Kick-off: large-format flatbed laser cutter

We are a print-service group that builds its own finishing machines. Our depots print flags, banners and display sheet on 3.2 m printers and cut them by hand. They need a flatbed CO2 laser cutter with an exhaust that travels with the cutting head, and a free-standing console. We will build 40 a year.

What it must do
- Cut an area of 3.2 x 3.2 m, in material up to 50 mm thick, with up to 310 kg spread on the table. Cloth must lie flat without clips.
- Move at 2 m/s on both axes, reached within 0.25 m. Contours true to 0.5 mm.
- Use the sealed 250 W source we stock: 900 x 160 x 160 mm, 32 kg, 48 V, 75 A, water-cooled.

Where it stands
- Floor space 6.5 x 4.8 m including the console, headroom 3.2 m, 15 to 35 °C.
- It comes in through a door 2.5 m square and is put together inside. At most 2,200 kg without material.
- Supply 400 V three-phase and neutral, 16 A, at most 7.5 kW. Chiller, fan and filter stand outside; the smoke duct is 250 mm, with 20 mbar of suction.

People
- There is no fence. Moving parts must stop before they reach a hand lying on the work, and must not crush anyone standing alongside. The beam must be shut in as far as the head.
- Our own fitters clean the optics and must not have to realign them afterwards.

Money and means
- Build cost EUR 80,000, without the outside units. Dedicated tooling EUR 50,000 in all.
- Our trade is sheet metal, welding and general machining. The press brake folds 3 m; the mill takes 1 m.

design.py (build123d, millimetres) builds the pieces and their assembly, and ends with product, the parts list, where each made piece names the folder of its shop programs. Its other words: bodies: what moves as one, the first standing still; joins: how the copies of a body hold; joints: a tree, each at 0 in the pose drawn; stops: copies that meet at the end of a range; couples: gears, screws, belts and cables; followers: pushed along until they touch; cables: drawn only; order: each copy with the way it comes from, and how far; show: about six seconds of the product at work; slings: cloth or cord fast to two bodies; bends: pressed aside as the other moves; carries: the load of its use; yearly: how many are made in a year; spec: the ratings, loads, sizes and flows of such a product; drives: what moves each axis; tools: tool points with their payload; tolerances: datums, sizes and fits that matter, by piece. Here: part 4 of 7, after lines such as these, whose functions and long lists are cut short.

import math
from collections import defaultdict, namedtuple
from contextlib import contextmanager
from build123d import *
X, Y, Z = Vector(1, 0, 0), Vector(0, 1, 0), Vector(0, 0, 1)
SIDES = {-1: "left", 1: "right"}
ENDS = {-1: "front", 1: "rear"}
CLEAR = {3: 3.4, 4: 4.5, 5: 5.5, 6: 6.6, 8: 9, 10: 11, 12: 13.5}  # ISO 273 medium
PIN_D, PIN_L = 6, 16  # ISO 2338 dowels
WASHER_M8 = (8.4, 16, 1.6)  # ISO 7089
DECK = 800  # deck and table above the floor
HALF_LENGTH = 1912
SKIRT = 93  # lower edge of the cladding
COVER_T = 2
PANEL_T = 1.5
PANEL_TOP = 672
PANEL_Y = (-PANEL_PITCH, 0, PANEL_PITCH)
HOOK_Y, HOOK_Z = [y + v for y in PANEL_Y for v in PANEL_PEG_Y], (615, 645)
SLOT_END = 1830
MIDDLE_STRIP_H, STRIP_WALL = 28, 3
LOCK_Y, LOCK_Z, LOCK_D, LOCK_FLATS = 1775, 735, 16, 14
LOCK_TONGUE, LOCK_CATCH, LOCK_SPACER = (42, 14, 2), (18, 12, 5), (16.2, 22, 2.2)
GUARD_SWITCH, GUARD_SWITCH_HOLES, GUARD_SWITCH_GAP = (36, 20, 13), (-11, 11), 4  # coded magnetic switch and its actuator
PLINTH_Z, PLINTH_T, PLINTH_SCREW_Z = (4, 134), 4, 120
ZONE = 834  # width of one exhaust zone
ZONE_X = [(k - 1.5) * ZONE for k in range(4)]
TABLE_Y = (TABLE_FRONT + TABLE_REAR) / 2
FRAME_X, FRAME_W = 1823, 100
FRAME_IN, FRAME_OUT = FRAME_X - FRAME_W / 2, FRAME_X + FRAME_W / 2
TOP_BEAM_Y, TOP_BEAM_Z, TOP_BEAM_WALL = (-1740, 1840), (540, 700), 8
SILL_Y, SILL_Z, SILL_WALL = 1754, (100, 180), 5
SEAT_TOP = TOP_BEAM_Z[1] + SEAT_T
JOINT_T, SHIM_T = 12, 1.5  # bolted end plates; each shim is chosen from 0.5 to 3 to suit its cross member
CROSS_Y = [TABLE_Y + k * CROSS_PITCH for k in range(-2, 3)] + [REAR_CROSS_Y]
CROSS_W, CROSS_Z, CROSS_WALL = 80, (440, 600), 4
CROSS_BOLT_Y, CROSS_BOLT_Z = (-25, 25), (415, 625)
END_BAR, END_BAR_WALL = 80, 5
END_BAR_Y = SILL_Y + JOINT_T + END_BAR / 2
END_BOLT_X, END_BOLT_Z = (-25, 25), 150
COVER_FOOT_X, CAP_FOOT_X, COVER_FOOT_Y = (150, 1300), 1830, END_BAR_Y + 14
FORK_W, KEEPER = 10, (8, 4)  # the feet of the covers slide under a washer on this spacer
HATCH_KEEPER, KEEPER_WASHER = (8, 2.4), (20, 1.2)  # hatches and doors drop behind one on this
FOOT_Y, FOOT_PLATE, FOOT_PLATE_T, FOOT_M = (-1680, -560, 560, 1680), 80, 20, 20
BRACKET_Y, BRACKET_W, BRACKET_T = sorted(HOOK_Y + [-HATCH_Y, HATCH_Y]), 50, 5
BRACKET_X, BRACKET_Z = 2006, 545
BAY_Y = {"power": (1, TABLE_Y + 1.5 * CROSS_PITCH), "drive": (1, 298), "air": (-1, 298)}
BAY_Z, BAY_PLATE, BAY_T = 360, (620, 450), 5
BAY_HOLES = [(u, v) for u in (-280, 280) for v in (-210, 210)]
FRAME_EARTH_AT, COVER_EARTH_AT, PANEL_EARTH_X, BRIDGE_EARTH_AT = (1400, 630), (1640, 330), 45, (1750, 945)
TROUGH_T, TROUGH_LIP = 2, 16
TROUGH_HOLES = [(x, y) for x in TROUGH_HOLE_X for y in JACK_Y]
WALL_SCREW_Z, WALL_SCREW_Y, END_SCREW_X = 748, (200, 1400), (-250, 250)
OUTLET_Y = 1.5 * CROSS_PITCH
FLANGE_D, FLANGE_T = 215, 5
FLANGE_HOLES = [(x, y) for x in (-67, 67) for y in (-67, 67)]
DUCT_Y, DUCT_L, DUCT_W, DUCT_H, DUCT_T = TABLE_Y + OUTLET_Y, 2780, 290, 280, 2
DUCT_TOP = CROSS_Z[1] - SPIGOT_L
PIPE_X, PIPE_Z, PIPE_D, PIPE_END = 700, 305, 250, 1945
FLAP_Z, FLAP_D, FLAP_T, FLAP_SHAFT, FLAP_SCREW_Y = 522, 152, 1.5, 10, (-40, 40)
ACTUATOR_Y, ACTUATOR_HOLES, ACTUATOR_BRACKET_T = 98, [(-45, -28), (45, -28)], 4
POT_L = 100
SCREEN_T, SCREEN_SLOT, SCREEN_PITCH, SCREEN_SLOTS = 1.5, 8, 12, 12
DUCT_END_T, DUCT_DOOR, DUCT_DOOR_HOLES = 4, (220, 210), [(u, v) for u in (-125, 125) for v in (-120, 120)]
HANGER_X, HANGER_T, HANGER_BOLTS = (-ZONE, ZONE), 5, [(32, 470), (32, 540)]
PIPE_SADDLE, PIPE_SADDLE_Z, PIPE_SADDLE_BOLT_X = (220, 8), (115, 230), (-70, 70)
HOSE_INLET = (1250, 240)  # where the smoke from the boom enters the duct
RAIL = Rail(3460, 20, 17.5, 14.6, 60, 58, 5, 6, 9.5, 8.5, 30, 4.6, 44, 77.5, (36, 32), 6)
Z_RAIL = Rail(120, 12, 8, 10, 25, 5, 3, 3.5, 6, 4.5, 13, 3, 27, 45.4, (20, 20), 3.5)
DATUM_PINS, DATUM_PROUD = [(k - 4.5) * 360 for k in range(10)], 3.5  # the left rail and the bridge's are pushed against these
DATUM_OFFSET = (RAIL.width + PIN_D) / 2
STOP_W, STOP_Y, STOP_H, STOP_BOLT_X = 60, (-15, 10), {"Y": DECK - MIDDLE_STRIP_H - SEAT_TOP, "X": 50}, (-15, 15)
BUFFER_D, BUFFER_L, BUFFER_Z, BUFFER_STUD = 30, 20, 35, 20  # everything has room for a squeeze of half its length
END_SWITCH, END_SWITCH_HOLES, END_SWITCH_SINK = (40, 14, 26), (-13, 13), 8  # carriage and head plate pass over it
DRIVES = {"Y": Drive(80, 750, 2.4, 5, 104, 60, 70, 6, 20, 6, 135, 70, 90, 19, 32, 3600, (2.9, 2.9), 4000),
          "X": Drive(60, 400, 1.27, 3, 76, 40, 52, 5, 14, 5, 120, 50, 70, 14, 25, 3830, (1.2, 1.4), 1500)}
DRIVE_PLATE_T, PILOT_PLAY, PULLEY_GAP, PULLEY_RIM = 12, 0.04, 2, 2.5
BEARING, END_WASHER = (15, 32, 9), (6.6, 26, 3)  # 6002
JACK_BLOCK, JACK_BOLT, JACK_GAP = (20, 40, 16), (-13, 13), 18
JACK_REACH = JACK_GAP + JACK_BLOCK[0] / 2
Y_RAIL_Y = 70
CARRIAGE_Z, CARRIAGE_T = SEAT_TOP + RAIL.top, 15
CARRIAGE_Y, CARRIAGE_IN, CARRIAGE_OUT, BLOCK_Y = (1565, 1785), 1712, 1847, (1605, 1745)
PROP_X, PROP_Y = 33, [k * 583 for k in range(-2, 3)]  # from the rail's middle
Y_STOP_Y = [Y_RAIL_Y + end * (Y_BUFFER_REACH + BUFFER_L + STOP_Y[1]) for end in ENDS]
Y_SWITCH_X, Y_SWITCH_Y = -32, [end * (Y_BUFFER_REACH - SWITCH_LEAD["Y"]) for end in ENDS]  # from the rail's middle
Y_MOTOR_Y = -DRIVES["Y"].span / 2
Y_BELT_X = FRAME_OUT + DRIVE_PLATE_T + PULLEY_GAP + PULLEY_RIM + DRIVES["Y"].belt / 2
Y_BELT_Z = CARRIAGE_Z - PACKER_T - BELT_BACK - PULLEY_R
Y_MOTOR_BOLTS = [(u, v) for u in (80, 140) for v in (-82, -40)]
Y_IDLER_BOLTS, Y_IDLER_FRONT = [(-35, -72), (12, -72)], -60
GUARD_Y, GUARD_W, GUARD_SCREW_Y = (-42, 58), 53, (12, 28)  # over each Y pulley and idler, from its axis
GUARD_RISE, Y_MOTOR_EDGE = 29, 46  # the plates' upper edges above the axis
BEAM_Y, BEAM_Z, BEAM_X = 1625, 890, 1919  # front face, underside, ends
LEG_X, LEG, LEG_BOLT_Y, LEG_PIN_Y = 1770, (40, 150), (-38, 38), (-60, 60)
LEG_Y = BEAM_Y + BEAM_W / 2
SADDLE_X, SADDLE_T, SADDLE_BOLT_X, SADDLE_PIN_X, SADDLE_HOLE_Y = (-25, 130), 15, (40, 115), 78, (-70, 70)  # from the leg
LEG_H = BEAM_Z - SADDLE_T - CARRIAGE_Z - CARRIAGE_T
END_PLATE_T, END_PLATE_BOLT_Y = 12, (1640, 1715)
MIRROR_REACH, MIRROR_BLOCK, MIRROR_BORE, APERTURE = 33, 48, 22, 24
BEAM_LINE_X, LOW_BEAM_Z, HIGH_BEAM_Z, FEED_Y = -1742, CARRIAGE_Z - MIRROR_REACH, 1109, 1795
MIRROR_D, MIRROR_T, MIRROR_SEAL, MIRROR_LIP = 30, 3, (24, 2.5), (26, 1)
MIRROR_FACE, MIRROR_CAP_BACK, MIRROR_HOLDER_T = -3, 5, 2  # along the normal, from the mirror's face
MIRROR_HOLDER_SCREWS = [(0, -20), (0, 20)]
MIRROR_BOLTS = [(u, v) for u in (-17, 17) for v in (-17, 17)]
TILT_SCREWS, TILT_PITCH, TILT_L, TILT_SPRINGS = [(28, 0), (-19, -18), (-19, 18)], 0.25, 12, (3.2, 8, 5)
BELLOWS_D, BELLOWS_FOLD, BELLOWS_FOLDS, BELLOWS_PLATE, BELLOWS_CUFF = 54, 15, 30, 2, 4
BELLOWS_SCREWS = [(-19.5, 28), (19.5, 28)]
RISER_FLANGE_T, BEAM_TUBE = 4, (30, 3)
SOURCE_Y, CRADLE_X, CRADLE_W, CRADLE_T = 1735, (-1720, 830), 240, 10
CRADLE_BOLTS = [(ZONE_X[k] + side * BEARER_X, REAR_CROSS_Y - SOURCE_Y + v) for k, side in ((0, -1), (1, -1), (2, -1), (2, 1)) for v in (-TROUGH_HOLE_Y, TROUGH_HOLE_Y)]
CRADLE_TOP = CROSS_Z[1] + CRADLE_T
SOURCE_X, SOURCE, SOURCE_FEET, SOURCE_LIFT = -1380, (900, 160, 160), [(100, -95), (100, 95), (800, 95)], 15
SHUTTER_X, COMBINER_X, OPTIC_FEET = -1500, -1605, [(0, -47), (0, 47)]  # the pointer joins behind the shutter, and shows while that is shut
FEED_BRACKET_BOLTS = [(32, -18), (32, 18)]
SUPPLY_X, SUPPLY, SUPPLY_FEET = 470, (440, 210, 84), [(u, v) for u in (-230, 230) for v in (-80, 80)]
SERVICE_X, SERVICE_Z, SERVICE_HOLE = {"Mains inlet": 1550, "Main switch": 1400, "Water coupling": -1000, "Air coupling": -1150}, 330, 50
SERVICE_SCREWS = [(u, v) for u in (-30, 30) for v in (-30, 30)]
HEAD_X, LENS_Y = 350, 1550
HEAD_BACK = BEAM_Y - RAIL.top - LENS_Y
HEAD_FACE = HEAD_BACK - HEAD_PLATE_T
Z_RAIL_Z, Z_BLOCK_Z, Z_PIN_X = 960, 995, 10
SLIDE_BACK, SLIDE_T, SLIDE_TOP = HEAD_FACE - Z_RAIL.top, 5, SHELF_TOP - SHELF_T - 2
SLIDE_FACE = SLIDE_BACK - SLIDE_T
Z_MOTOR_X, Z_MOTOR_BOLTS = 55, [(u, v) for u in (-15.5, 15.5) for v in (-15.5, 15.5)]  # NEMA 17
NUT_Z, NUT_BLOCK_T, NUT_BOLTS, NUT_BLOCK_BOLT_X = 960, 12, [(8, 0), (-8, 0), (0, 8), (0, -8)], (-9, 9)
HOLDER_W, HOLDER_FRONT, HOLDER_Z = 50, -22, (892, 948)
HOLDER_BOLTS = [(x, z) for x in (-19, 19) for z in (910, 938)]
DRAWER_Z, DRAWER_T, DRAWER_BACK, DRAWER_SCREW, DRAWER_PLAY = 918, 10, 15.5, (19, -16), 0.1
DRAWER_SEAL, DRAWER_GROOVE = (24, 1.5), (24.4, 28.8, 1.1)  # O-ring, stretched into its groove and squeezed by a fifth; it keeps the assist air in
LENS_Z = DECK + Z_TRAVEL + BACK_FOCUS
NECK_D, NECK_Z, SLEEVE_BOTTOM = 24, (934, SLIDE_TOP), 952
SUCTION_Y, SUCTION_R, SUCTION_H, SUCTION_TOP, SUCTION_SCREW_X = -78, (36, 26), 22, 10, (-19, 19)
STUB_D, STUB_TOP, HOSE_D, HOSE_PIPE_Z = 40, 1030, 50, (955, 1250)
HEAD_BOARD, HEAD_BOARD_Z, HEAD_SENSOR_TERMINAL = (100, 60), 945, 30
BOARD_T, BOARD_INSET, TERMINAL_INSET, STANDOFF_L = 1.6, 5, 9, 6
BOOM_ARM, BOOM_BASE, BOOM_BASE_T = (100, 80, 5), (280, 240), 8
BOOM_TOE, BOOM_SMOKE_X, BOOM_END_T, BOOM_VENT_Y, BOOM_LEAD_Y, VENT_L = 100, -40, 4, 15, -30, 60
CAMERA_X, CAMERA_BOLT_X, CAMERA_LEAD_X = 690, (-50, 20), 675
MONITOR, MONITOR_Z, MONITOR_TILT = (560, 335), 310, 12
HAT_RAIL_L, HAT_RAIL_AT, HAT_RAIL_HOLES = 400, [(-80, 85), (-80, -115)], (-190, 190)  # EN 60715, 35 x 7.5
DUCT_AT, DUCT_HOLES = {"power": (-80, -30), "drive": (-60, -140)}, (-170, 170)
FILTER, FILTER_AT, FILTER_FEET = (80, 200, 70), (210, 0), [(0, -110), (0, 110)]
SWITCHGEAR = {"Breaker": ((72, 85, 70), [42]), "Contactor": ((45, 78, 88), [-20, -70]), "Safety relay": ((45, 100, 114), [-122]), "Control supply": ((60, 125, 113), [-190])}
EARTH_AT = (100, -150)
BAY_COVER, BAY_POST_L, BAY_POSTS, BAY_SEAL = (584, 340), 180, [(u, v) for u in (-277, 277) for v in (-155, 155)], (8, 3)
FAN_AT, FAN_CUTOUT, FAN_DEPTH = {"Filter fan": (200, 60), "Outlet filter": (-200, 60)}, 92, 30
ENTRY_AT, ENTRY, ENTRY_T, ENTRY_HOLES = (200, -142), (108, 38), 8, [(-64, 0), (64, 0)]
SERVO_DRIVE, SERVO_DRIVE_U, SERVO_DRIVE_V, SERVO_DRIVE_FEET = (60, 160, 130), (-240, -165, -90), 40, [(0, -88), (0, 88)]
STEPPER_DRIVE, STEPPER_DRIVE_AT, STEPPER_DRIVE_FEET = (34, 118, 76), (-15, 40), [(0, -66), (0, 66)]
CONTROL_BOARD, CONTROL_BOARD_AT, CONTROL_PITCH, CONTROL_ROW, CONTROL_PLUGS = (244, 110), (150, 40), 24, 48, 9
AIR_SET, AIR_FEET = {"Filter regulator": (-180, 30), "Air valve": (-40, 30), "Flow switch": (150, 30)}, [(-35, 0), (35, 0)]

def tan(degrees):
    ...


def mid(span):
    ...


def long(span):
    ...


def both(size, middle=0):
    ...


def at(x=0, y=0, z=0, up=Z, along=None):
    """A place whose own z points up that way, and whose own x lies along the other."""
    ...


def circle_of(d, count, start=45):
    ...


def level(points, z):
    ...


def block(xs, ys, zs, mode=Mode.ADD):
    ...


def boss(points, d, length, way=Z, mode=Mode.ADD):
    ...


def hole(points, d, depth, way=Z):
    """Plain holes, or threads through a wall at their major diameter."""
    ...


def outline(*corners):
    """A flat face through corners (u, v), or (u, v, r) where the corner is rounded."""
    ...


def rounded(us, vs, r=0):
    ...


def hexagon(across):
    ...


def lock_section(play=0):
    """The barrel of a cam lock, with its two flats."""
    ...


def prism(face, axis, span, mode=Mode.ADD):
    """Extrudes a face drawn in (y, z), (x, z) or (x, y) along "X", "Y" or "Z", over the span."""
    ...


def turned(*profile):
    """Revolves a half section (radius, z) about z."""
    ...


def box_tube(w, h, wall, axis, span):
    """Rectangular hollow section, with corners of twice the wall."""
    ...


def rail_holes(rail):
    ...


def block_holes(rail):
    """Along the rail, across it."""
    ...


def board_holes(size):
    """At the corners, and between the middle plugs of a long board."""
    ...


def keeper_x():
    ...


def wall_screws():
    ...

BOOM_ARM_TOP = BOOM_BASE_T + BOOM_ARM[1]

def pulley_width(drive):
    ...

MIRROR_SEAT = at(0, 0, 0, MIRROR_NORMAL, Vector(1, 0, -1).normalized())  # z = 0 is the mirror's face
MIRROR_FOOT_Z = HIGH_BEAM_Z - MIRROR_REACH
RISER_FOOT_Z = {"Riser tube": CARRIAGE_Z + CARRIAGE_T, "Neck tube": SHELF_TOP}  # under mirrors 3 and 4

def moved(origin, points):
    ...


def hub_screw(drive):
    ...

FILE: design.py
def make_air_fitting():
    with BuildPart() as fitting:
        prism(hexagon(10), "Z", (0, 14))
        boss([(0, 0, 0)], 5, 4, -Z)
        hole([(0, 0, -4)], 2.5, 18)
        hole([(0, 0, 14)], 6, 10, -Z)
    return fitting.part


def make_camera():
    """Hangs under the boom's tip; z from its top."""
    with BuildPart() as camera:
        prism(outline((-85, 0), (60, 0), (80, -8), (60, -45, 8), (-100, -45, 4)), "Y", both(70))
        hole([(x, 0, 0) for x in CAMERA_BOLT_X], CLEAR[5], 45, -Z)
        hole([(x, 0, -45) for x in CAMERA_BOLT_X], 10, 37)
    return camera.part


def make_camera_shade():
    with BuildPart() as shade:
        prism(outline((-85, 0), (-98, -39), (-136, -39, 4), (-136, 0)), "Y", both(56))
        hole([(-117, 0, -39)], 22, 4)
    return shade.part


# ======== Bought: switchgear and controls

def make_cased_unit(size, feet, m):
    """A drive, supply, filter or computer on screw lugs, with a terminal strip and vents on its face."""
    width, length, height = size
    with BuildPart() as unit:
        prism(rounded(both(width), both(length), 3), "Z", (0, height))
        for u, v in feet:
            lug = ((0, u + math.copysign(8, u)), both(20, v)) if abs(u) > width / 2 else (both(20, u), (0, v + math.copysign(8, v)))
            block(*lug, (0, 2))
        block(both(12), both(0.7 * length), (height, height + 10))
        with Locations(*[(u, (k - 2) * length / 7, height) for u in both(width / 2 + 8) for k in range(5)]):
            Box(width / 6, 4, 2, mode=Mode.SUBTRACT)
        hole(level(feet, 0), CLEAR[m], 2)
    return unit.part


def make_hat_rail():
    with BuildPart() as rail:
        prism(outline((-17.5, 7.5), (-17.5, 6.5), (-13.5, 6.5), (-13.5, 0), (13.5, 0), (13.5, 6.5), (17.5, 6.5), (17.5, 7.5), (12.5, 7.5), (12.5, 1), (-12.5, 1), (-12.5, 7.5)), "X", both(HAT_RAIL_L))
        hole([(u, 0, 0) for u in HAT_RAIL_HOLES], CLEAR[5], 1)
    return rail.part


def make_rail_device(size, poles=3):
    """Clips on a 35 mm top-hat rail; screw terminals above and below."""
    width, length, height = size
    half, shoulder = length / 2, 0.7 * height
    with BuildPart() as device:
        prism(outline((-half, 4), (half, 4), (half, shoulder), (half - 16, shoulder), (half - 16, height), (16 - half, height), (16 - half, shoulder), (-half, shoulder)), "X", both(width))
        prism(outline((-16, 4), (16, 4), (16, 6.5), (17.5, 6.5), (17.5, 7.5), (-17.5, 7.5), (-17.5, 6.5), (-16, 6.5)), "X", both(width), Mode.SUBTRACT)
        hole([((k - (poles - 1) / 2) * width / poles, v, shoulder) for k in range(poles) for v in both(length - 16)], 4.5, 5, -Z)
    return device.part


def make_earth_lug():
    with BuildPart() as lug:
        boss([(0, 0, 0)], 10, 1)
        block((-14, 0), both(6), (0, 1))
        boss([(-10, 0, 3)], 6, 10, -X)
        hole([(0, 0, 0)], 5.3, 1)
    return lug.part


def make_wireway():
    with BuildPart() as way:
        block(both(HAT_RAIL_L), both(40), (0, 60))
        block(both(HAT_RAIL_L), both(36), (2, 60), Mode.SUBTRACT)
        with Locations(*[(20 * (k - 9), 0, 38) for k in range(19)]):
            Box(8, 40, 44, mode=Mode.SUBTRACT)
        hole([(u, 0, 0) for u in DUCT_HOLES], CLEAR[5], 2)
    return way.part


def make_cable_entry():
    """The split rubber inserts that seal and grip each cable are left off"""
    with BuildPart() as frame:
        prism(rounded(both(ENTRY[0] + 36), both(ENTRY[1] + 12), 5), "Z", (0, ENTRY_T))
        prism(rounded(both(ENTRY[0]), both(ENTRY[1]), 3), "Z", (0, ENTRY_T), Mode.SUBTRACT)
        hole(level(ENTRY_HOLES, 0), CLEAR[5], ENTRY_T)
    return frame.part


def make_bay_seal():
    width, t = BAY_SEAL
    with BuildPart() as seal:
        block(*[both(size - PANEL_T + width) for size in BAY_COVER], (0, t))
        block(*[both(size - PANEL_T - width) for size in BAY_COVER], (0, t), Mode.SUBTRACT)
    return seal.part


def make_filter(depth):
    """Louvre and mat, with or without a fan behind them; z from the cover's face."""
    with BuildPart() as unit:
        prism(rounded(both(FAN_CUTOUT + 24), both(FAN_CUTOUT + 24), 5), "Z", (0, 6))
        block(both(FAN_CUTOUT), both(FAN_CUTOUT), (-depth, 0))
        hole([(0, 0, 2)], FAN_CUTOUT - 8, depth + 2, -Z)
        for k in range(-3, 4):
            block(both(FAN_CUTOUT - 8), both(7, 12 * k), (2, 6), Mode.SUBTRACT)
    return unit.part


def make_air_unit(bowl):
    """Regulator, valve or flow switch on a flange; its ports lie along x."""
    with BuildPart() as unit:
        block(both(86), both(24), (0, 2))
        prism(rounded(both(46), both(40), 4), "Z", (0, 52))
        boss([(-33, 0, 30)], 14, 66, X)
        boss([(0, 20, 28)], 32, 40, Y)
        if bowl:
            boss([(0, -20, 28)], 40, 85, -Y)
            boss([(0, 0, 52)], 38, 16)
        hole(level(AIR_FEET, 0), CLEAR[5], 2)
    return unit.part


def make_service_unit(knob):
    """Inlet, coupling or switch on a square flange; z from the cover's face."""
    with BuildPart() as unit:
        prism(rounded(both(76), both(76), 6), "Z", (0, 5))
        boss([(0, 0, 0)], SERVICE_HOLE - 2, 45, -Z)
        boss([(0, 0, 5)], 56, 12 if knob else 36)
        if knob:
            block(both(12), both(56), (17, 36))
        else:
            hole([(0, 0, 41)], 48, 28, -Z)
            boss(level(circle_of(26, 5), 13), 6, 20)
        hole(level(SERVICE_SCREWS, 0), CLEAR[4], 5)
    return unit.part


def make_stop_button():
    """22 mm body; z from the face that it seats on."""
    with BuildPart() as body:
        turned((0, -14), (11, -14), (11, 0), (14.75, 0), (14.75, 11), (8, 11), (8, 4), (0, 4))
    return body.part


def make_stop_button_head():
    with BuildPart() as head:
        turned((0, 9), (7.95, 9), (7.95, 20), (17, 20), (17, 39, 6), (0, 39))
    return head.part


def make_stop_button_contacts():
    """Fixing ring and two break contacts; z from the back of the panel."""
    with BuildPart() as contacts:
        boss([(0, 0, 0)], 29, 16, -Z)
        block(both(22), both(38), (-44, -16))
        hole([(0, 0, 0)], 22, 14, -Z)
    return contacts.part


def make_stop_guard():
    with BuildPart() as guard:
        turned((11.15, 0), (33, 0), (33, 6), (29, 34), (25, 34), (25, 3), (11.15, 3))
    return guard.part


def make_desk_control(piece):
    """Key switch, flush button or lamp for a 22 mm hole; z from the desk."""
    with BuildPart() as control:
        turned((0, -14), (11, -14), (11, 0), (14.75, 0), (14.75, 9, 2), (11, 9), (11, 8), (0, 8))
        if piece == "Key switch":
            prism(outline((-4, 8), (4, 8), (4, 13), (11, 16, 2), (11, 34, 6), (-11, 34, 6), (-11, 16, 2), (-4, 13)), "Y", both(2))
        if piece == "Emission lamp":
            turned((0, 8), (11, 8), (11, 17, 5), (0, 17))
    return control.part


def make_cam_lock():
    with BuildPart() as lock:
        turned((0, 0), (12, 0), (10, 4), (0, 4))
        prism(lock_section(), "Z", (-12, 0))
        block(both(2), both(9), (0, 4), Mode.SUBTRACT)
    return lock.part


def make_lock_tongue():
    """Nut and tongue; it reaches behind the corner cap or the rear cover."""
    with BuildPart() as tongue:
        prism(hexagon(21), "Z", (-6, 0))
        block((0, LOCK_TONGUE[0]), both(LOCK_TONGUE[1]), (-LOCK_TONGUE[2], 0))
        hole([(0, 0, 0)], LOCK_D, 6, -Z)
    return tongue.part


MONITOR_FACE = at(0, -95, MONITOR_Z, Vector(0, -1, tan(MONITOR_TILT)).normalized())


def make_monitor():
    """Housing, neck and foot; z from the desk."""
    with BuildPart() as monitor:
        prism(rounded(both(240), both(180), 20), "Z", (0, 18))
        prism(outline((10, 10), (50, 10), (20, MONITOR_Z + 20), (-70, MONITOR_Z + 20), (-70, MONITOR_Z - 40), (-10, MONITOR_Z - 70)), "X", both(60))
        extrude(MONITOR_FACE * rounded(both(MONITOR[0]), both(MONITOR[1]), 6), -38)
        extrude(MONITOR_FACE * rounded(both(MONITOR[0] - 36), both(MONITOR[1] - 36)), -3, mode=Mode.SUBTRACT)
    return monitor.part


def make_screen():
    with BuildPart() as screen:
        block(both(MONITOR[0] - 39), both(MONITOR[1] - 39), (-3, -1))
    return screen.part


def make_grommet(d, bore, length):
    """Its flange stands on z = 0; the lip that snaps behind the wall is left off"""
    with BuildPart() as grommet:
        turned((bore / 2, -length), (d / 2, -length), (d / 2, 0), (d / 2 + 3, 0), (d / 2 + 3, 2, 1), (bore / 2, 2, 1))
    return grommet.part


def make_tube_plug():
    """Its ribs are drawn as a plain wall"""
    w, h, wall = BOOM_ARM
    with BuildPart() as plug:
        prism(rounded(both(w), both(h), 2 * wall), "X", (0, 5))
        box_tube(w - 2 * wall, h - 2 * wall, wall / 2, "X", (-20, 0))
    return plug.part


def make_hose_clip():
    """Band and worm housing."""
    with BuildPart() as clip:
        boss([(0, 0, 0)], HOSE_D + 1.6, 9)
        boss([(-11, HOSE_D / 2 + 4.5, 4.5)], 8.5, 22, X)
        hole([(0, 0, 0)], HOSE_D, 9)
    return clip.part


def make_keyboard():
    with BuildPart() as keyboard:
        prism(outline((-70, 0), (70, 0), (70, 22), (-70, 14)), "X", both(440))
        with Locations(at(0, 0, 18, Vector(0, -8, 140).normalized())):
            with GridLocations(21, 22, 19, 5):
                Box(17, 17, 7)
    return keyboard.part


def make_keypad():
    """Jog keys, and a key for each exhaust zone."""
    with BuildPart() as keypad:
        prism(rounded(both(110), both(170), 8), "Z", (0, 2))
        boss([(u, v, 2) for u in (-33, -11, 11, 33) for v in (-55, -20, 20, 55)], 15, 1)
    return keypad.part


# ======== Where each copy stands, what it is joined to, and the order of assembly

PLACES, BODIES, JOINS, SCREWS = defaultdict(list), defaultdict(list), [], {}
OPEN_STEPS, OPEN_BODIES = [[]], ["frame"]
WORLD = Location()


def way_of(place, way=Z):
    """A direction of the place, in the product's frame."""
    return (place * Pos(way)).position - place.position


def copy(piece, place, body=None):
    PLACES[piece].append(place)
    name = f"{piece}-{len(PLACES[piece])}"
    BODIES[body or OPEN_BODIES[-1]].append(name)
    return name


def step(names, *moves):
    """The moves lead from the copies' place outward."""
    plain = lambda v: [round(c, 4) for c in v]
    way = {"path": [plain(move) for move in moves]} if len(moves) > 1 else {"from": plain(moves[0].normalized()), "travel": round(moves[0].length, 1)} if moves else {}
    OPEN_STEPS[-1].append({"put": list(names), **way})
    return names


def join(names, others, how):
    JOINS.extend([name, other, how] for name in names for other in others)


def fit(piece, places, *moves, to=(), by="weld"):
    names = step([copy(piece, place) for place in (places if isinstance(places, list) else [places])], *moves)
    join(names, to, by)
    return names


def screw(kind, m, length, place, seats, way=Z, *further):
    """Screws whose heads bear at these points of the place and look that way."""
    piece = f"{kind} screw M{m}x{length}"
    SCREWS[piece] = (kind, m, length)
    return fit(piece, [place * at(*seat, up=way) for seat in seats], way_of(place, way) * (length + 2), *further)


def stack(piece, place, seats, way=Z, travel=20, **joined):
    """Washers, spacers, nuts or pins that stand on these points of the place."""
    return fit(piece, [place * at(*seat, up=way) for seat in seats], way_of(place, way) * travel, **joined)


def screw_on_washers(length, place, seats, way=Z):
    stack("Washer M8", place, seats, way)
    screw("Cap", 8, length, place, [Vector(seat) + way * WASHER_M8[2] for seat in seats], way)


@contextmanager
def group(name, *moves):
    OPEN_STEPS.append([])
    yield
    steps = OPEN_STEPS.pop()
    OPEN_STEPS[-1].append({"group": name, "steps": steps})
    step([f"@{name}"], *moves)


@contextmanager
def body(name):
    OPEN_BODIES.append(name)
    yield
    OPEN_BODIES.pop()


def copies(piece, shape):
    return [place * shape for place in PLACES[piece]]


def fit_side_frame(side, *moves):
    name, x = SIDES[side], side * FRAME_X
    with group(f"{name} side frame", *moves):
        sill = fit(f"Sill {name}", at(x, 0, mid(SILL_Z)))
        posts = fit("Post", [at(x, y, SILL_Z[1], along=side * X) for y in CROSS_Y], 50 * Z, to=sill)
        beam = fit(f"Top beam {name}", at(x, 0, mid(TOP_BEAM_Z)), 50 * Z, to=posts)
        fit("Rail seat", at(x, Y_RAIL_Y, TOP_BEAM_Z[1], along=side * X), 50 * Z, to=beam)
        for end in ENDS:
            fit("Sill plate", at(x, end * SILL_Y, mid(SILL_Z), end * Y, -end * X), 120 * end * Y, to=sill)
        brackets = fit("Strip bracket", [at(side * FRAME_OUT, y, BRACKET_Z, along=side * X) for y in BRACKET_Y], 50 * side * X, to=beam)
        hooks = fit("Panel hook", [at(side * BRACKET_X, y, PANEL_TOP - PANEL_T, along=side * X) for y in HOOK_Y], 50 * side * X)
        for hook, y in zip(hooks, HOOK_Y):
            join([hook], [brackets[BRACKET_Y.index(y)]], "weld")
        plates = [(x, y, SILL_Z[0] - FOOT_PLATE_T) for y in FOOT_Y]
        fit("Foot plate", [at(*plate) for plate in plates], -50 * Z, to=sill)
        stack("Foot nut", WORLD, plates, -Z)
        fit("Levelling foot", [at(x, y) for y in FOOT_Y], -100 * Z)


def fit_keepers(places, spacer, height, length):
    """A washer on a spacer, for a fork to slide behind."""
    up = way_of(places[0])
    fit(spacer, places, up * 20)
    fit("Keeper washer", [place * Pos(0, 0, height) for place in places], up * 20)
    screw("Button", 5, length, WORLD, [(place * Pos(0, 0, height + KEEPER_WASHER[1])).position for place in places], up)


def fit_end_bar(end):
    place = at(0, end * END_BAR_Y, mid(SILL_Z), along=end * X)
    fit("End bar", place, 200 * end * Y)
    screw("Cap", 10, 16, place, [(side * FRAME_X + x, END_BAR_WALL - END_BAR / 2, END_BOLT_Z - mid(SILL_Z)) for side in SIDES for x in END_BOLT_X], Y, END_BAR * end * Y)
    fit_keepers([at(x, end * COVER_FOOT_Y, SILL_Z[1]) for x in keeper_x()], "Keeper spacer", KEEPER[1], 12)

def fit_cross_member(k):
    plates = [at(side * (FRAME_IN - SHIM_T - JOINT_T), CROSS_Y[k], mid(CROSS_BOLT_Z), side * X, side * Y) for side in SIDES]
    with group(f"cross member {k + 1}", 400 * Z):
        tube = fit("Cross tube", at(0, CROSS_Y[k], mid(CROSS_Z)))
        for plate in plates:
            fit("Cross plate", plate, way_of(plate) * 30, to=tube)
    fit("Cross shim", [plate * Pos(0, 0, JOINT_T) for plate in plates], 400 * Z)
    heights = both(long(CROSS_BOLT_Z))
    for plate, side in zip(plates, SIDES):
        screw("Cap", 8, 25, plate, [(u, v, 0) for u in CROSS_BOLT_Y for v in heights], -Z)
        stack("Frame dowel", plate, [(0, heights[1], JOINT_T + SHIM_T + TOP_BEAM_WALL)], -Z, 25, to=[f"Top beam {SIDES[side]}-1"], by="press")


def fit_earth(place, wall=0):
    """A lug on a screw of its own, on a spot that is masked against the paint; in thin sheet, with a nut."""
    if wall:
        screw("Button", 5, 10, place, [(0, 0, -wall)], -Z)
    stack("Earth lug", place, [(0, 0, 0)])
    if wall:
        stack("Nut M5", place, [(0, 0, 1)])
    else:
        screw("Cap", 5, 8, place, [(0, 0, 1)])


def fit_on_lugs(piece, place, spots, feet, m=5, length=8):
    names = fit(piece, [place * Pos(*spot) for spot in spots], way_of(place) * 150)
    screw("Cap", m, length, place, [point for spot in spots for point in level(moved(spot, feet), 2)])
    return names


BAYS = {bay: at(side * FRAME_IN, y, BAY_Z, side * X, side * Y) for bay, (side, y) in BAY_Y.items()}
EARTHS = {"plate": BAYS["power"] * Pos(*EARTH_AT), "frame": at(FRAME_OUT, *FRAME_EARTH_AT, X, Z), "cover": at(COVER_EARTH_AT[0], HALF_LENGTH - COVER_T, COVER_EARTH_AT[1], -Y, -X),
          "bridge": at(BEAM_X + END_PLATE_T, *BRIDGE_EARTH_AT, X, Z), **{y: at(FRAME_OUT + PLINTH_T + PANEL_EARTH_X, y, SKIRT + 2 + PANEL_T, along=-Y) for y in PANEL_Y[1:]}}


def fit_bay(bay):
    place = BAYS[bay]
    up = way_of(place)
    with group(f"{bay} bay", up * -150, 700 * Z):
        plate = fit(f"{bay.title()} plate", place)
        if bay in DUCT_AT:
            fit("Bay seal", place, up * 30, to=plate, by="glue")
            fit_on_lugs("Wireway", place, [DUCT_AT[bay]], [(u, 0) for u in DUCT_HOLES])
            entry = place * at(*ENTRY_AT, -BAY_T, -Z)
            fit("Cable entry", entry, up * -30)
            screw("Cap", 5, 12, entry, level(ENTRY_HOLES, ENTRY_T))
        if bay == "power":
            fit_on_lugs("Mains filter", place, [FILTER_AT], FILTER_FEET)
            upper, lower = fit("Top-hat rail", [place * Pos(*spot) for spot in HAT_RAIL_AT], up * 30)
            screw("Cap", 5, 6, place, [(x + u, y, 1) for x, y in HAT_RAIL_AT for u in HAT_RAIL_HOLES])
            for piece, (_, spots) in SWITCHGEAR.items():
                fit(piece, [place * Pos(u, HAT_RAIL_AT[0][1]) for u in spots], up * 150, to=[upper], by="snap")
            fit("Terminal row", place * Pos(*HAT_RAIL_AT[1]), up * 150, to=[lower], by="snap")
            fit_earth(EARTHS["plate"])
        elif bay == "drive":
            fit_on_lugs("Servo drive", place, [(u, SERVO_DRIVE_V) for u in SERVO_DRIVE_U], SERVO_DRIVE_FEET)
            fit_on_lugs("Stepper drive", place, [STEPPER_DRIVE_AT], STEPPER_DRIVE_FEET)
            seat = place * Pos(*CONTROL_BOARD_AT)
            stack("Board standoff", seat, level(board_holes(CONTROL_BOARD), 0))
            fit("Control board", seat * Pos(0, 0, STANDOFF_L), up * 30)
            screw("Cap", 3, 6, seat, level(board_holes(CONTROL_BOARD), STANDOFF_L + BOARD_T))
        else:
            for piece, spot in AIR_SET.items():
                fit_on_lugs(piece, place, [spot], AIR_FEET)
    screw("Button", 5, 10, place, level(BAY_HOLES, -BAY_T), -Z)


def fit_bay_cover(bay):
    place = BAYS[bay]
    up, face = way_of(place), place * Pos(0, 0, BAY_POST_L + PANEL_T)
    stack("Bay post", place, level(BAY_POSTS, 0))
    with group(f"{bay} cover", up * 250):
        cover = fit("Bay cover", place * Pos(0, 0, BAY_POST_L))
        for piece, spot in FAN_AT.items():
            fit(piece, face * Pos(*spot), up * 50, to=cover, by="press")
    screw("Button", 5, 10, face, level(BAY_POSTS, 0))


DUCT_INLET = at(HOSE_INLET[0], DUCT_Y - DUCT_W / 2, HOSE_INLET[1], -Y)
BOOM_OUTLET = at(FRAME_IN - BOOM_END_T, TABLE_Y + BOOM_VENT_Y, BOOM_ARM_TOP - BOOM_ARM[1] / 2, -X)


def fit_vent(place, wall):
    vent = fit("Boom vent", place, way_of(place) * 30, to=wall)
    fit("Hose clip", place * Pos(0, 0, VENT_L / 2), way_of(place) * 40, to=vent, by="clamp")  # the hose's wall lies between them


def fit_manifold():
    floor = DUCT_TOP - DUCT_T - DUCT_H
    hangers, saddle = [at(x, CROSS_Y[3] + CROSS_W / 2, DUCT_TOP) for x in HANGER_X], at(PIPE_X, END_BAR_Y - END_BAR / 2, PIPE_Z)
    with group("manifold", 600 * Z):
        duct = fit("Duct", at(0, DUCT_Y, floor))
        lid = fit("Duct lid", at(0, DUCT_Y, DUCT_TOP - DUCT_T), 30 * Z, to=duct)
        for side in SIDES:
            end = at(side * DUCT_L / 2, DUCT_Y, (floor + DUCT_TOP) / 2, side * X)
            fit("Duct end", end, 30 * side * X, to=duct + lid)
            fit("Duct door", end * Pos(0, 0, DUCT_END_T), 30 * side * X)
            screw("Button", 5, 8, end, level(DUCT_DOOR_HOLES, DUCT_END_T + DUCT_T))
        pipe = fit("Outlet pipe", at(PIPE_X, DUCT_Y + DUCT_W / 2, PIPE_Z, Y), 30 * Y, to=duct)
        fit("Pipe saddle", saddle, -120 * Z, to=pipe)
        fit("Duct hanger", hangers, -30 * Y, to=lid)
        fit_vent(DUCT_INLET, lid)
        for zone, x in enumerate(ZONE_X, 1):
            spigot = fit("Spigot", at(x, DUCT_Y, DUCT_TOP), 30 * Z, to=lid)
            fit("Spigot flange", at(x, DUCT_Y, CROSS_Z[1] - FLANGE_T), 30 * Z, to=spigot)
            fit("Actuator bracket", at(x, DUCT_Y + ACTUATOR_Y, FLAP_Z), 60 * Y, to=lid)
            shaft, drive = at(x, DUCT_Y, FLAP_Z), at(x, DUCT_Y + ACTUATOR_Y, FLAP_Z, Y, -X)
            step([copy("Flap actuator", drive), copy("Flap actuator hub", drive, f"flap {zone}")], 80 * Y)
            screw("Cap", 4, 8, drive, level(ACTUATOR_HOLES, 3))
            with body(f"flap {zone}"):
                fit("Flap shaft", shaft, 260 * Y)
                screw("Set", 4, 5, drive, [(0, 10, 54)], Y)
                fit("Flap", shaft * Pos(0, 0, FLAP_SHAFT / 2), 100 * Z)
                screw("Button", 4, 10, shaft, [(0, y, FLAP_SHAFT / 2 + FLAP_T) for y in FLAP_SCREW_Y])
    for hanger in hangers:
        screw_on_washers(12, hanger, [(x, HANGER_T, z - DUCT_TOP) for x, z in HANGER_BOLTS], Y)
    screw_on_washers(16, saddle, [(x, -PIPE_SADDLE[1], mid(SILL_Z) - PIPE_Z) for x in PIPE_SADDLE_BOLT_X], -Y)


def fit_troughs():
    floor = CROSS_Z[1]
    for zone, x in enumerate(ZONE_X, 1):
        for end in ENDS:
            place = at(x, TABLE_Y, floor, along=end * X)
            outlet = place * Pos(0, OUTLET_Y)
            if end > 0:
                fit("Trough", place, 250 * Z)
                fit("Spigot screen", outlet * Pos(0, 0, TROUGH_T), 30 * Z)
                screw("Button", 5, 10, outlet, level(FLANGE_HOLES, TROUGH_T + SCREEN_T))
            else:
                with group(f"front trough {zone}", 350 * Z):
                    flange = fit("Spigot flange", outlet * Pos(0, 0, -FLANGE_T))
                    wall = fit("Pot wall", outlet * Pos(0, 0, -FLANGE_T - POT_L), -30 * Z, to=flange)
                    fit("Pot floor", outlet * Pos(0, 0, -FLANGE_T - POT_L - DUCT_T), -30 * Z, to=wall)
                    fit("Trough", place, 30 * Z)
                    screw("Button", 5, 8, outlet, level(FLANGE_HOLES, TROUGH_T))
            stack("Table jack", place, level(TROUGH_HOLES, TROUGH_T), travel=300)
    walls = [(x + ZONE / 2, y) for x in ZONE_X[:-1] for y in wall_screws()]
    screw("Button", 4, 8, WORLD, [(x - TROUGH_T, y, WALL_SCREW_Z) for x, y in walls], -X)
    stack("Nut M4", WORLD, [(x + TROUGH_T, y, WALL_SCREW_Z) for x, y in walls], X, 60)


def fit_mirror(name, place, *moves):
    """The place is the point where the beam meets the mirror."""
    seat = place * MIRROR_SEAT
    out = way_of(seat)
    with group(name, *moves):
        fit("Mirror block", place)
        stack("Disc springs", seat, level(TILT_SCREWS, MIRROR_FACE))
        fit("Mirror cap", seat, out * 30)
        stack("Tilt screw", seat, level(TILT_SCREWS, MIRROR_CAP_BACK))
        fit("Mirror", seat, out * 20)
        fit("Mirror O-ring", seat * Pos(0, 0, mid((MIRROR_T, MIRROR_CAP_BACK))), out * 20)
        fit("Mirror holder", seat * Pos(0, 0, MIRROR_CAP_BACK), out * 20)
        screw("Cap", 3, 8, seat, level(MIRROR_HOLDER_SCREWS, MIRROR_CAP_BACK + MIRROR_HOLDER_T))


MIRRORS = [at(BEAM_LINE_X, FEED_Y, LOW_BEAM_Z, -X, Y), at(BEAM_LINE_X, LENS_Y, LOW_BEAM_Z, -Z, -Y), at(BEAM_LINE_X, LENS_Y, HIGH_BEAM_Z, along=-X), at(HEAD_X, LENS_Y, HIGH_BEAM_Z)]


def fit_source():
    cradle, optics = at(0, SOURCE_Y, CRADLE_TOP), at(0, FEED_Y, CRADLE_TOP)
    fit("Cradle", at(0, SOURCE_Y, CROSS_Z[1]), 250 * Z)
    screw("Button", 8, 16, cradle, level(CRADLE_BOLTS, 0))
    with group("feed mirror", 200 * Z):
        fit("Feed bracket", optics * Pos(BEAM_LINE_X + MIRROR_REACH))
        fit_mirror("mirror 1", MIRRORS[0], -60 * X)
        screw("Cap", 4, 10, MIRRORS[0], level(MIRROR_BOLTS, -MIRROR_REACH - 5), -Z)
    screw("Cap", 6, 12, optics * Pos(BEAM_LINE_X + MIRROR_REACH), level(FEED_BRACKET_BOLTS, 5))
    for piece, x in (("Beam combiner", COMBINER_X), ("Shutter", SHUTTER_X)):
        fit(piece, optics * Pos(x), 8 * X, 200 * Z)
        screw("Cap", 5, 14, optics * Pos(x), level(OPTIC_FEET, 6))
    source = cradle * Pos(SOURCE_X)
    stack("Source spacer", source, level(SOURCE_FEET, 0))
    with group("source", 200 * Z):
        fit("Laser source", source * Pos(0, 0, SOURCE_LIFT))
        fit("Beam expander", at(SOURCE_X, FEED_Y, LOW_BEAM_Z, -X), -30 * X)
    screw("Cap", 8, 35, source, level(SOURCE_FEET, SOURCE_LIFT + 10))
    fit_on_lugs("Source supply", cradle, [(SUPPLY_X, 0)], SUPPLY_FEET, 5, 10)


def fit_rail(piece, rail, place, length):
    fit(piece, place, way_of(place) * 120)
    screw("Cap", rail.screw, length, place, [(x, 0, rail.height - rail.sink) for x in rail_holes(rail)])


def fit_datum(place, seat):
    """The place is the rail's, with the pins on its -y side."""
    stack("Dowel", place, [(x, -DATUM_OFFSET, DATUM_PROUD - PIN_L) for x in DATUM_PINS], to=seat, by="press")


def fit_stop(name, axis, place):
    face = place * at(0, STOP_Y[1], BUFFER_Z, Y)
    with group(name, way_of(place) * 120):
        fit(f"{axis} stop block", place)
        fit("Buffer", face, way_of(face) * 30)


def fit_end_switch(place):
    fit("End switch", place, way_of(place) * 40)
    screw("Cap", 4, 25, place, [(u, 0, END_SWITCH[2] - END_SWITCH_SINK) for u in END_SWITCH_HOLES])


def fit_guard_switch(piece, place, wall, move):
    """The place lies on the inside of the sheet."""
    fit(piece, place, move)
    screw("Button", 4, 8, place, [(u, 0, -wall) for u in GUARD_SWITCH_HOLES], -Z)


def fit_nip_guard(plate, rise, outward):
    edge = (plate * Pos(0, rise, DRIVE_PLATE_T / 2)).position
    fit("Nip guard", at(*edge + Z * (PANEL_T / 2), up=Z * outward.X, along=outward), 30 * Z)
    screw("Button", 4, 8, at(*edge), [(0, y, PANEL_T) for y in GUARD_SCREW_Y])


def fit_motor(name, axis, place, plate, bolts, m, move):
    """Plate, gearbox, servo and pulley; the place's z is the shaft, and z = 0 the face that it is screwed to."""
    drive, up = DRIVES[axis], way_of(place)
    back, tip = place * Pos(0, 0, -drive.box_l), DRIVE_PLATE_T + PULLEY_GAP + pulley_width(drive)
    with group(f"{name} drive", move):
        fit(plate, place)
        _, _, hub = step([copy(f"{axis} gearbox", place), copy(f"{axis} gearbox output", place, f"{name} pulley"), copy(f"{axis} gearbox input", place, f"{name} rotor")], up * -80)
        screw("Cap", drive.bolt, 16, place, level(circle_of(drive.circle, 4), DRIVE_PLATE_T - drive.bolt - 0.5))
        _, rotor = step([copy(f"{axis} servo", back), copy(f"{axis} servo rotor", back, f"{name} rotor")], up * -50)
        join([rotor], [hub], "clamp")
        screw("Cap", drive.bolt, 20, back, level(circle_of(drive.motor_circle, 4), -8), -Z)
        with body(f"{name} rotor"):
            screw("Cap", 5, 14, place, [hub_screw(drive)], Y, way_of(place, Y) * 60)
        with body(f"{name} pulley"):
            fit(f"{axis} key", place, way_of(place, X) * 20)
            fit(f"{axis} pulley", place * Pos(0, 0, DRIVE_PLATE_T + PULLEY_GAP), up * 60)
            stack("Pulley washer", place, [(0, 0, tip)])
            screw("Cap", 6, 16, place, [(0, 0, tip + END_WASHER[2])])
        if axis == "Y":
            fit_nip_guard(place, Y_MOTOR_EDGE, up)
    screw("Cap", m, 20, place, level(bolts, DRIVE_PLATE_T))


def fit_idler(name, axis, place, outer, bolts, jack):
    """outer is the plate's face that carries the stud; the jack's x pushes the plate away from the motor."""
    drive, up = DRIVES[axis], way_of(outer)
    width = pulley_width(drive)
    rim = outer * Pos(0, 0, PULLEY_GAP)
    with group(f"{name} tensioner", up * 5, 250 * Z):
        fit(f"{axis} idler plate", place)
        fit(f"{axis} idler stud", outer, up * 20)
        with group(f"{name} idler", up * 60):
            with body(f"{name} idler"):
                idler = fit(f"{axis} idler", rim)
            for z, way in ((0, -1), (width - BEARING[2], 1)):
                if way > 0:
                    fit(f"{axis} bearing spacer", rim * Pos(0, 0, BEARING[2]), up * 40)
                ring, _ = step([copy("Bearing outer ring", rim * Pos(0, 0, z), f"{name} idler"), copy("Bearing inner ring", rim * Pos(0, 0, z))], up * way * 20)
                join([ring], idler, "press")
        stack("Idler washer", rim, [(0, 0, width)])
        screw("Cap", 8, drive.belt + (18 if axis == "Y" else 20), rim, [(0, 0, width + 2)])
        if axis == "Y":
            fit_nip_guard(place, GUARD_RISE, up)
    seats = [outer.inverse() * place * Pos(u, v) for u, v in bolts]
    screw_on_washers(25, outer, [(seat.position.X, seat.position.Y, 0) for seat in seats])
    with group(f"{name} jack", up * 5, 250 * Z):
        fit("Jack block", jack)
        screw("Set", 8, 50, jack, [(JACK_REACH - 50, 0, JACK_BLOCK[2] / 2)], -X)
        stack("Nut M8", jack, [(-JACK_BLOCK[0] / 2, 0, JACK_BLOCK[2] / 2)], -X)
    screw("Cap", 6, 25, jack, [(0, y, JACK_BLOCK[2]) for y in JACK_BOLT])


def thread_in(piece, place, how="threaded"):
    names = [copy(piece, place)]
    OPEN_STEPS[-1].append({"put": names, "in_place": how})
    return names


def fit_y_axis(side):
    name, x = f"Y {SIDES[side]}", side * FRAME_X
    rail = at(x, Y_RAIL_Y, SEAT_TOP, along=Y)
    if side < 0:
        fit_datum(rail, ["Rail seat-1"])
    fit_rail("Rail", RAIL, rail, 20)
    with body("bridge"):
        for y in BLOCK_Y:
            fit("Guide block", at(x, y, SEAT_TOP, along=Y), (SLOT_END + 60 - y) * Y)
    for end, y, switch in zip(ENDS, Y_STOP_Y, Y_SWITCH_Y):
        fit_stop(f"{name} {ENDS[end]} stop", "Y", at(x, y, SEAT_TOP, along=-end * X))
        fit_end_switch(rail * Pos(switch, -side * Y_SWITCH_X))
    props = [(y, -side * PROP_X) for y in PROP_Y]
    stack("Nut M6", rail, level(props, 0))
    screw("Cap", 6, 60, rail, level(props, STOP_H["Y"] - 6))
    fit_motor(name, "Y", at(side * FRAME_OUT, Y_MOTOR_Y, Y_BELT_Z, side * X, side * Y), f"Y motor plate {SIDES[side]}", [(side * u, v) for u, v in Y_MOTOR_BOLTS], 8, -400 * Y)
    plate = at(min(side * FRAME_OUT, side * (FRAME_OUT + DRIVE_PLATE_T)), -Y_MOTOR_Y, Y_BELT_Z, X, Y)
    jack = at(side * FRAME_OUT, Y_IDLER_FRONT - JACK_REACH - Y_MOTOR_Y, Y_BELT_Z + Y_IDLER_BOLTS[0][1], side * X, Y)
    fit_idler(name, "Y", plate, at(side * (FRAME_OUT + DRIVE_PLATE_T), -Y_MOTOR_Y, Y_BELT_Z, side * X, side * Y), Y_IDLER_BOLTS, jack)
    thread_in("Y belt", at(side * Y_BELT_X, Y_MOTOR_Y, Y_BELT_Z, X, Y))
    top, foot = CARRIAGE_Z + CARRIAGE_T, at(side * LEG_X, LEG_Y)
    with body("bridge"):
        with group(f"{name} carriage", 150 * Z):
            carriage = fit(f"Carriage plate {SIDES[side]}", at(x, BEAM_Y, CARRIAGE_Z))
            stack("Dowel", foot, [(0, y, top - PIN_L / 2) for y in LEG_PIN_Y], to=carriage, by="press")
            leg = fit("Leg" if side < 0 else "Spring leg", foot * Pos(0, 0, top), 30 * Z)
            screw("Button", 8, 30, foot, [(0, y, CARRIAGE_Z) for y in LEG_BOLT_Y], -Z)
            stack("Dowel", foot, [(0, y, top + LEG_H - PIN_L / 2) for y in LEG_PIN_Y], to=leg, by="press")
            if side < 0:
                fit_riser()
        screw("Cap", 5, 14, WORLD, [(x + v, y + u, top - 6) for y in BLOCK_Y for u, v in block_holes(RAIL)])
    if side < 0:
        thread_in("Bellows", at(BEAM_LINE_X, LENS_Y + MIRROR_REACH, LOW_BEAM_Z), "opened")
        for mirror, on, further in zip(MIRRORS, ("frame", "bridge"), ((40 * X, 300 * Z), ())):
            with body(on):
                screw("Cap", 3, 8, mirror, [(-MIRROR_REACH - BELLOWS_PLATE, u, -v) for u, v in BELLOWS_SCREWS], -X, *further)
    strip_place = at(x, mid(Y_STOP_Y), DECK - MIDDLE_STRIP_H, along=side * X)
    fit("Middle strip", strip_place, 450 * Z)
    screw("Cap", 6, 70, strip_place, [(u, y - mid(Y_STOP_Y), STRIP_WALL) for u in STOP_BOLT_X for y in Y_STOP_Y])
    with body("bridge"):
        place = at(side * LEG_X, LEG_Y, top + LEG_H, along=side * X)
        saddle = fit("Saddle", place, 30 * Z)
        screw("Cap", 8, 30, place, [(0, y, SADDLE_T) for y in LEG_BOLT_Y])
        stack("Dowel", place, [(SADDLE_PIN_X, y, SADDLE_T - PIN_L / 2) for y in SADDLE_HOLE_Y], to=saddle, by="press")


def fit_beam_tube(piece, x, foot, *moves):
    """A tube between two flanges, under one of the upper mirrors."""
    place = at(x, LENS_Y, foot)
    with group(piece.lower(), *moves):
        flange = fit("Riser flange", place)
        tube = fit(piece, place * Pos(0, 0, RISER_FLANGE_T), 30 * Z, to=flange)
        fit("Riser flange", at(x, LENS_Y, MIRROR_FOOT_Z - RISER_FLANGE_T), 30 * Z, to=tube)
    return place


def fit_riser():
    foot = fit_beam_tube("Riser tube", BEAM_LINE_X, RISER_FOOT_Z["Riser tube"], 30 * Z)
    fit_mirror("mirror 2", MIRRORS[1], -30 * Z)
    for u, v in MIRROR_BOLTS:
        screw("Cap", 4, 25, foot, [(u, v, RISER_FLANGE_T)], Z, 5 * u * X)
    fit_mirror("mirror 3", MIRRORS[2], 30 * Z)
    for u, v in MIRROR_BOLTS:
        screw("Cap", 4, 10, MIRRORS[2], [(u, v, -MIRROR_REACH - RISER_FLANGE_T)], -Z, -5 * u * X)


HEAD = at(HEAD_X, LENS_Y)
HEAD_BOARD_PLACE = HEAD * at(0, HEAD_BACK, HEAD_BOARD_Z, Y, -X)


def fit_focus_slide():
    floor = HOLDER_Z[0]
    with group("focus slide", -119 * Z, -200 * Y):
        fit("Focus slide", HEAD * Pos(0, 0, Z_BLOCK_Z))
        fit("Lens holder", HEAD * Pos(0, 0, floor), -30 * Y)
        screw("Cap", 4, 12, HEAD, [(x, SLIDE_BACK, z) for x, z in HOLDER_BOLTS], Y)
        fit("Nut block", HEAD * Pos(Z_MOTOR_X, 0, NUT_Z), -30 * Y)
        screw("Cap", 3, 12, HEAD, [(Z_MOTOR_X + x, SLIDE_BACK, NUT_Z - NUT_BLOCK_T / 2) for x in NUT_BLOCK_BOLT_X], Y)
        fit("Focus guide block", HEAD * at(0, HEAD_FACE, Z_BLOCK_Z, -Y, Z), 30 * Y)
        screw("Cap", 3, 8, HEAD, [(v, SLIDE_FACE, Z_BLOCK_Z + u) for u, v in block_holes(Z_RAIL)], -Y)
        fit("Lens neck", HEAD * Pos(0, 0, NECK_Z[0]), 120 * Z)
        screw("Set", 4, 10, HEAD, [(0, HOLDER_FRONT, HOLDER_Z[1] - 8)], -Y)
        fit("Focus nut", HEAD * Pos(Z_MOTOR_X, 0, NUT_Z), 60 * Z)
        screw("Cap", 3, 10, HEAD * Pos(Z_MOTOR_X), level(NUT_BOLTS, NUT_Z + 3.5))
        with group("lens drawer", 80 * X):
            drawer = fit("Lens drawer", HEAD * Pos(0, 0, DRAWER_Z))
            fit("Lens", HEAD * Pos(0, 0, LENS_Z), 20 * Z, to=drawer, by="glue")
            fit("Drawer O-ring", HEAD * Pos(0, 0, DRAWER_Z + (DRAWER_GROOVE[2] - DRAWER_PLAY) / 2), -20 * Z)
        stack("Knurled screw", HEAD, [(*DRAWER_SCREW, HOLDER_Z[1])], travel=30)
        stack("Air fitting", HEAD, [(0, HOLDER_FRONT, floor + 18)], -Y)
    fit("Nozzle", HEAD * Pos(0, 0, floor), -30 * Z)
    with group("suction hood", -40 * Z, -200 * Y):
        fit("Suction hood", HEAD * Pos(0, 0, floor))
        fit("Suction stub", HEAD * Pos(0, SUCTION_Y, floor - SUCTION_TOP), 30 * Z)
        screw("Set", 4, 6, HEAD, [(0, SUCTION_Y - SUCTION_R[1], floor - SUCTION_TOP / 2)], -Y)
    screw("Cap", 4, 16, HEAD, [(x, 0, floor - SUCTION_TOP) for x in SUCTION_SCREW_X], -Z)
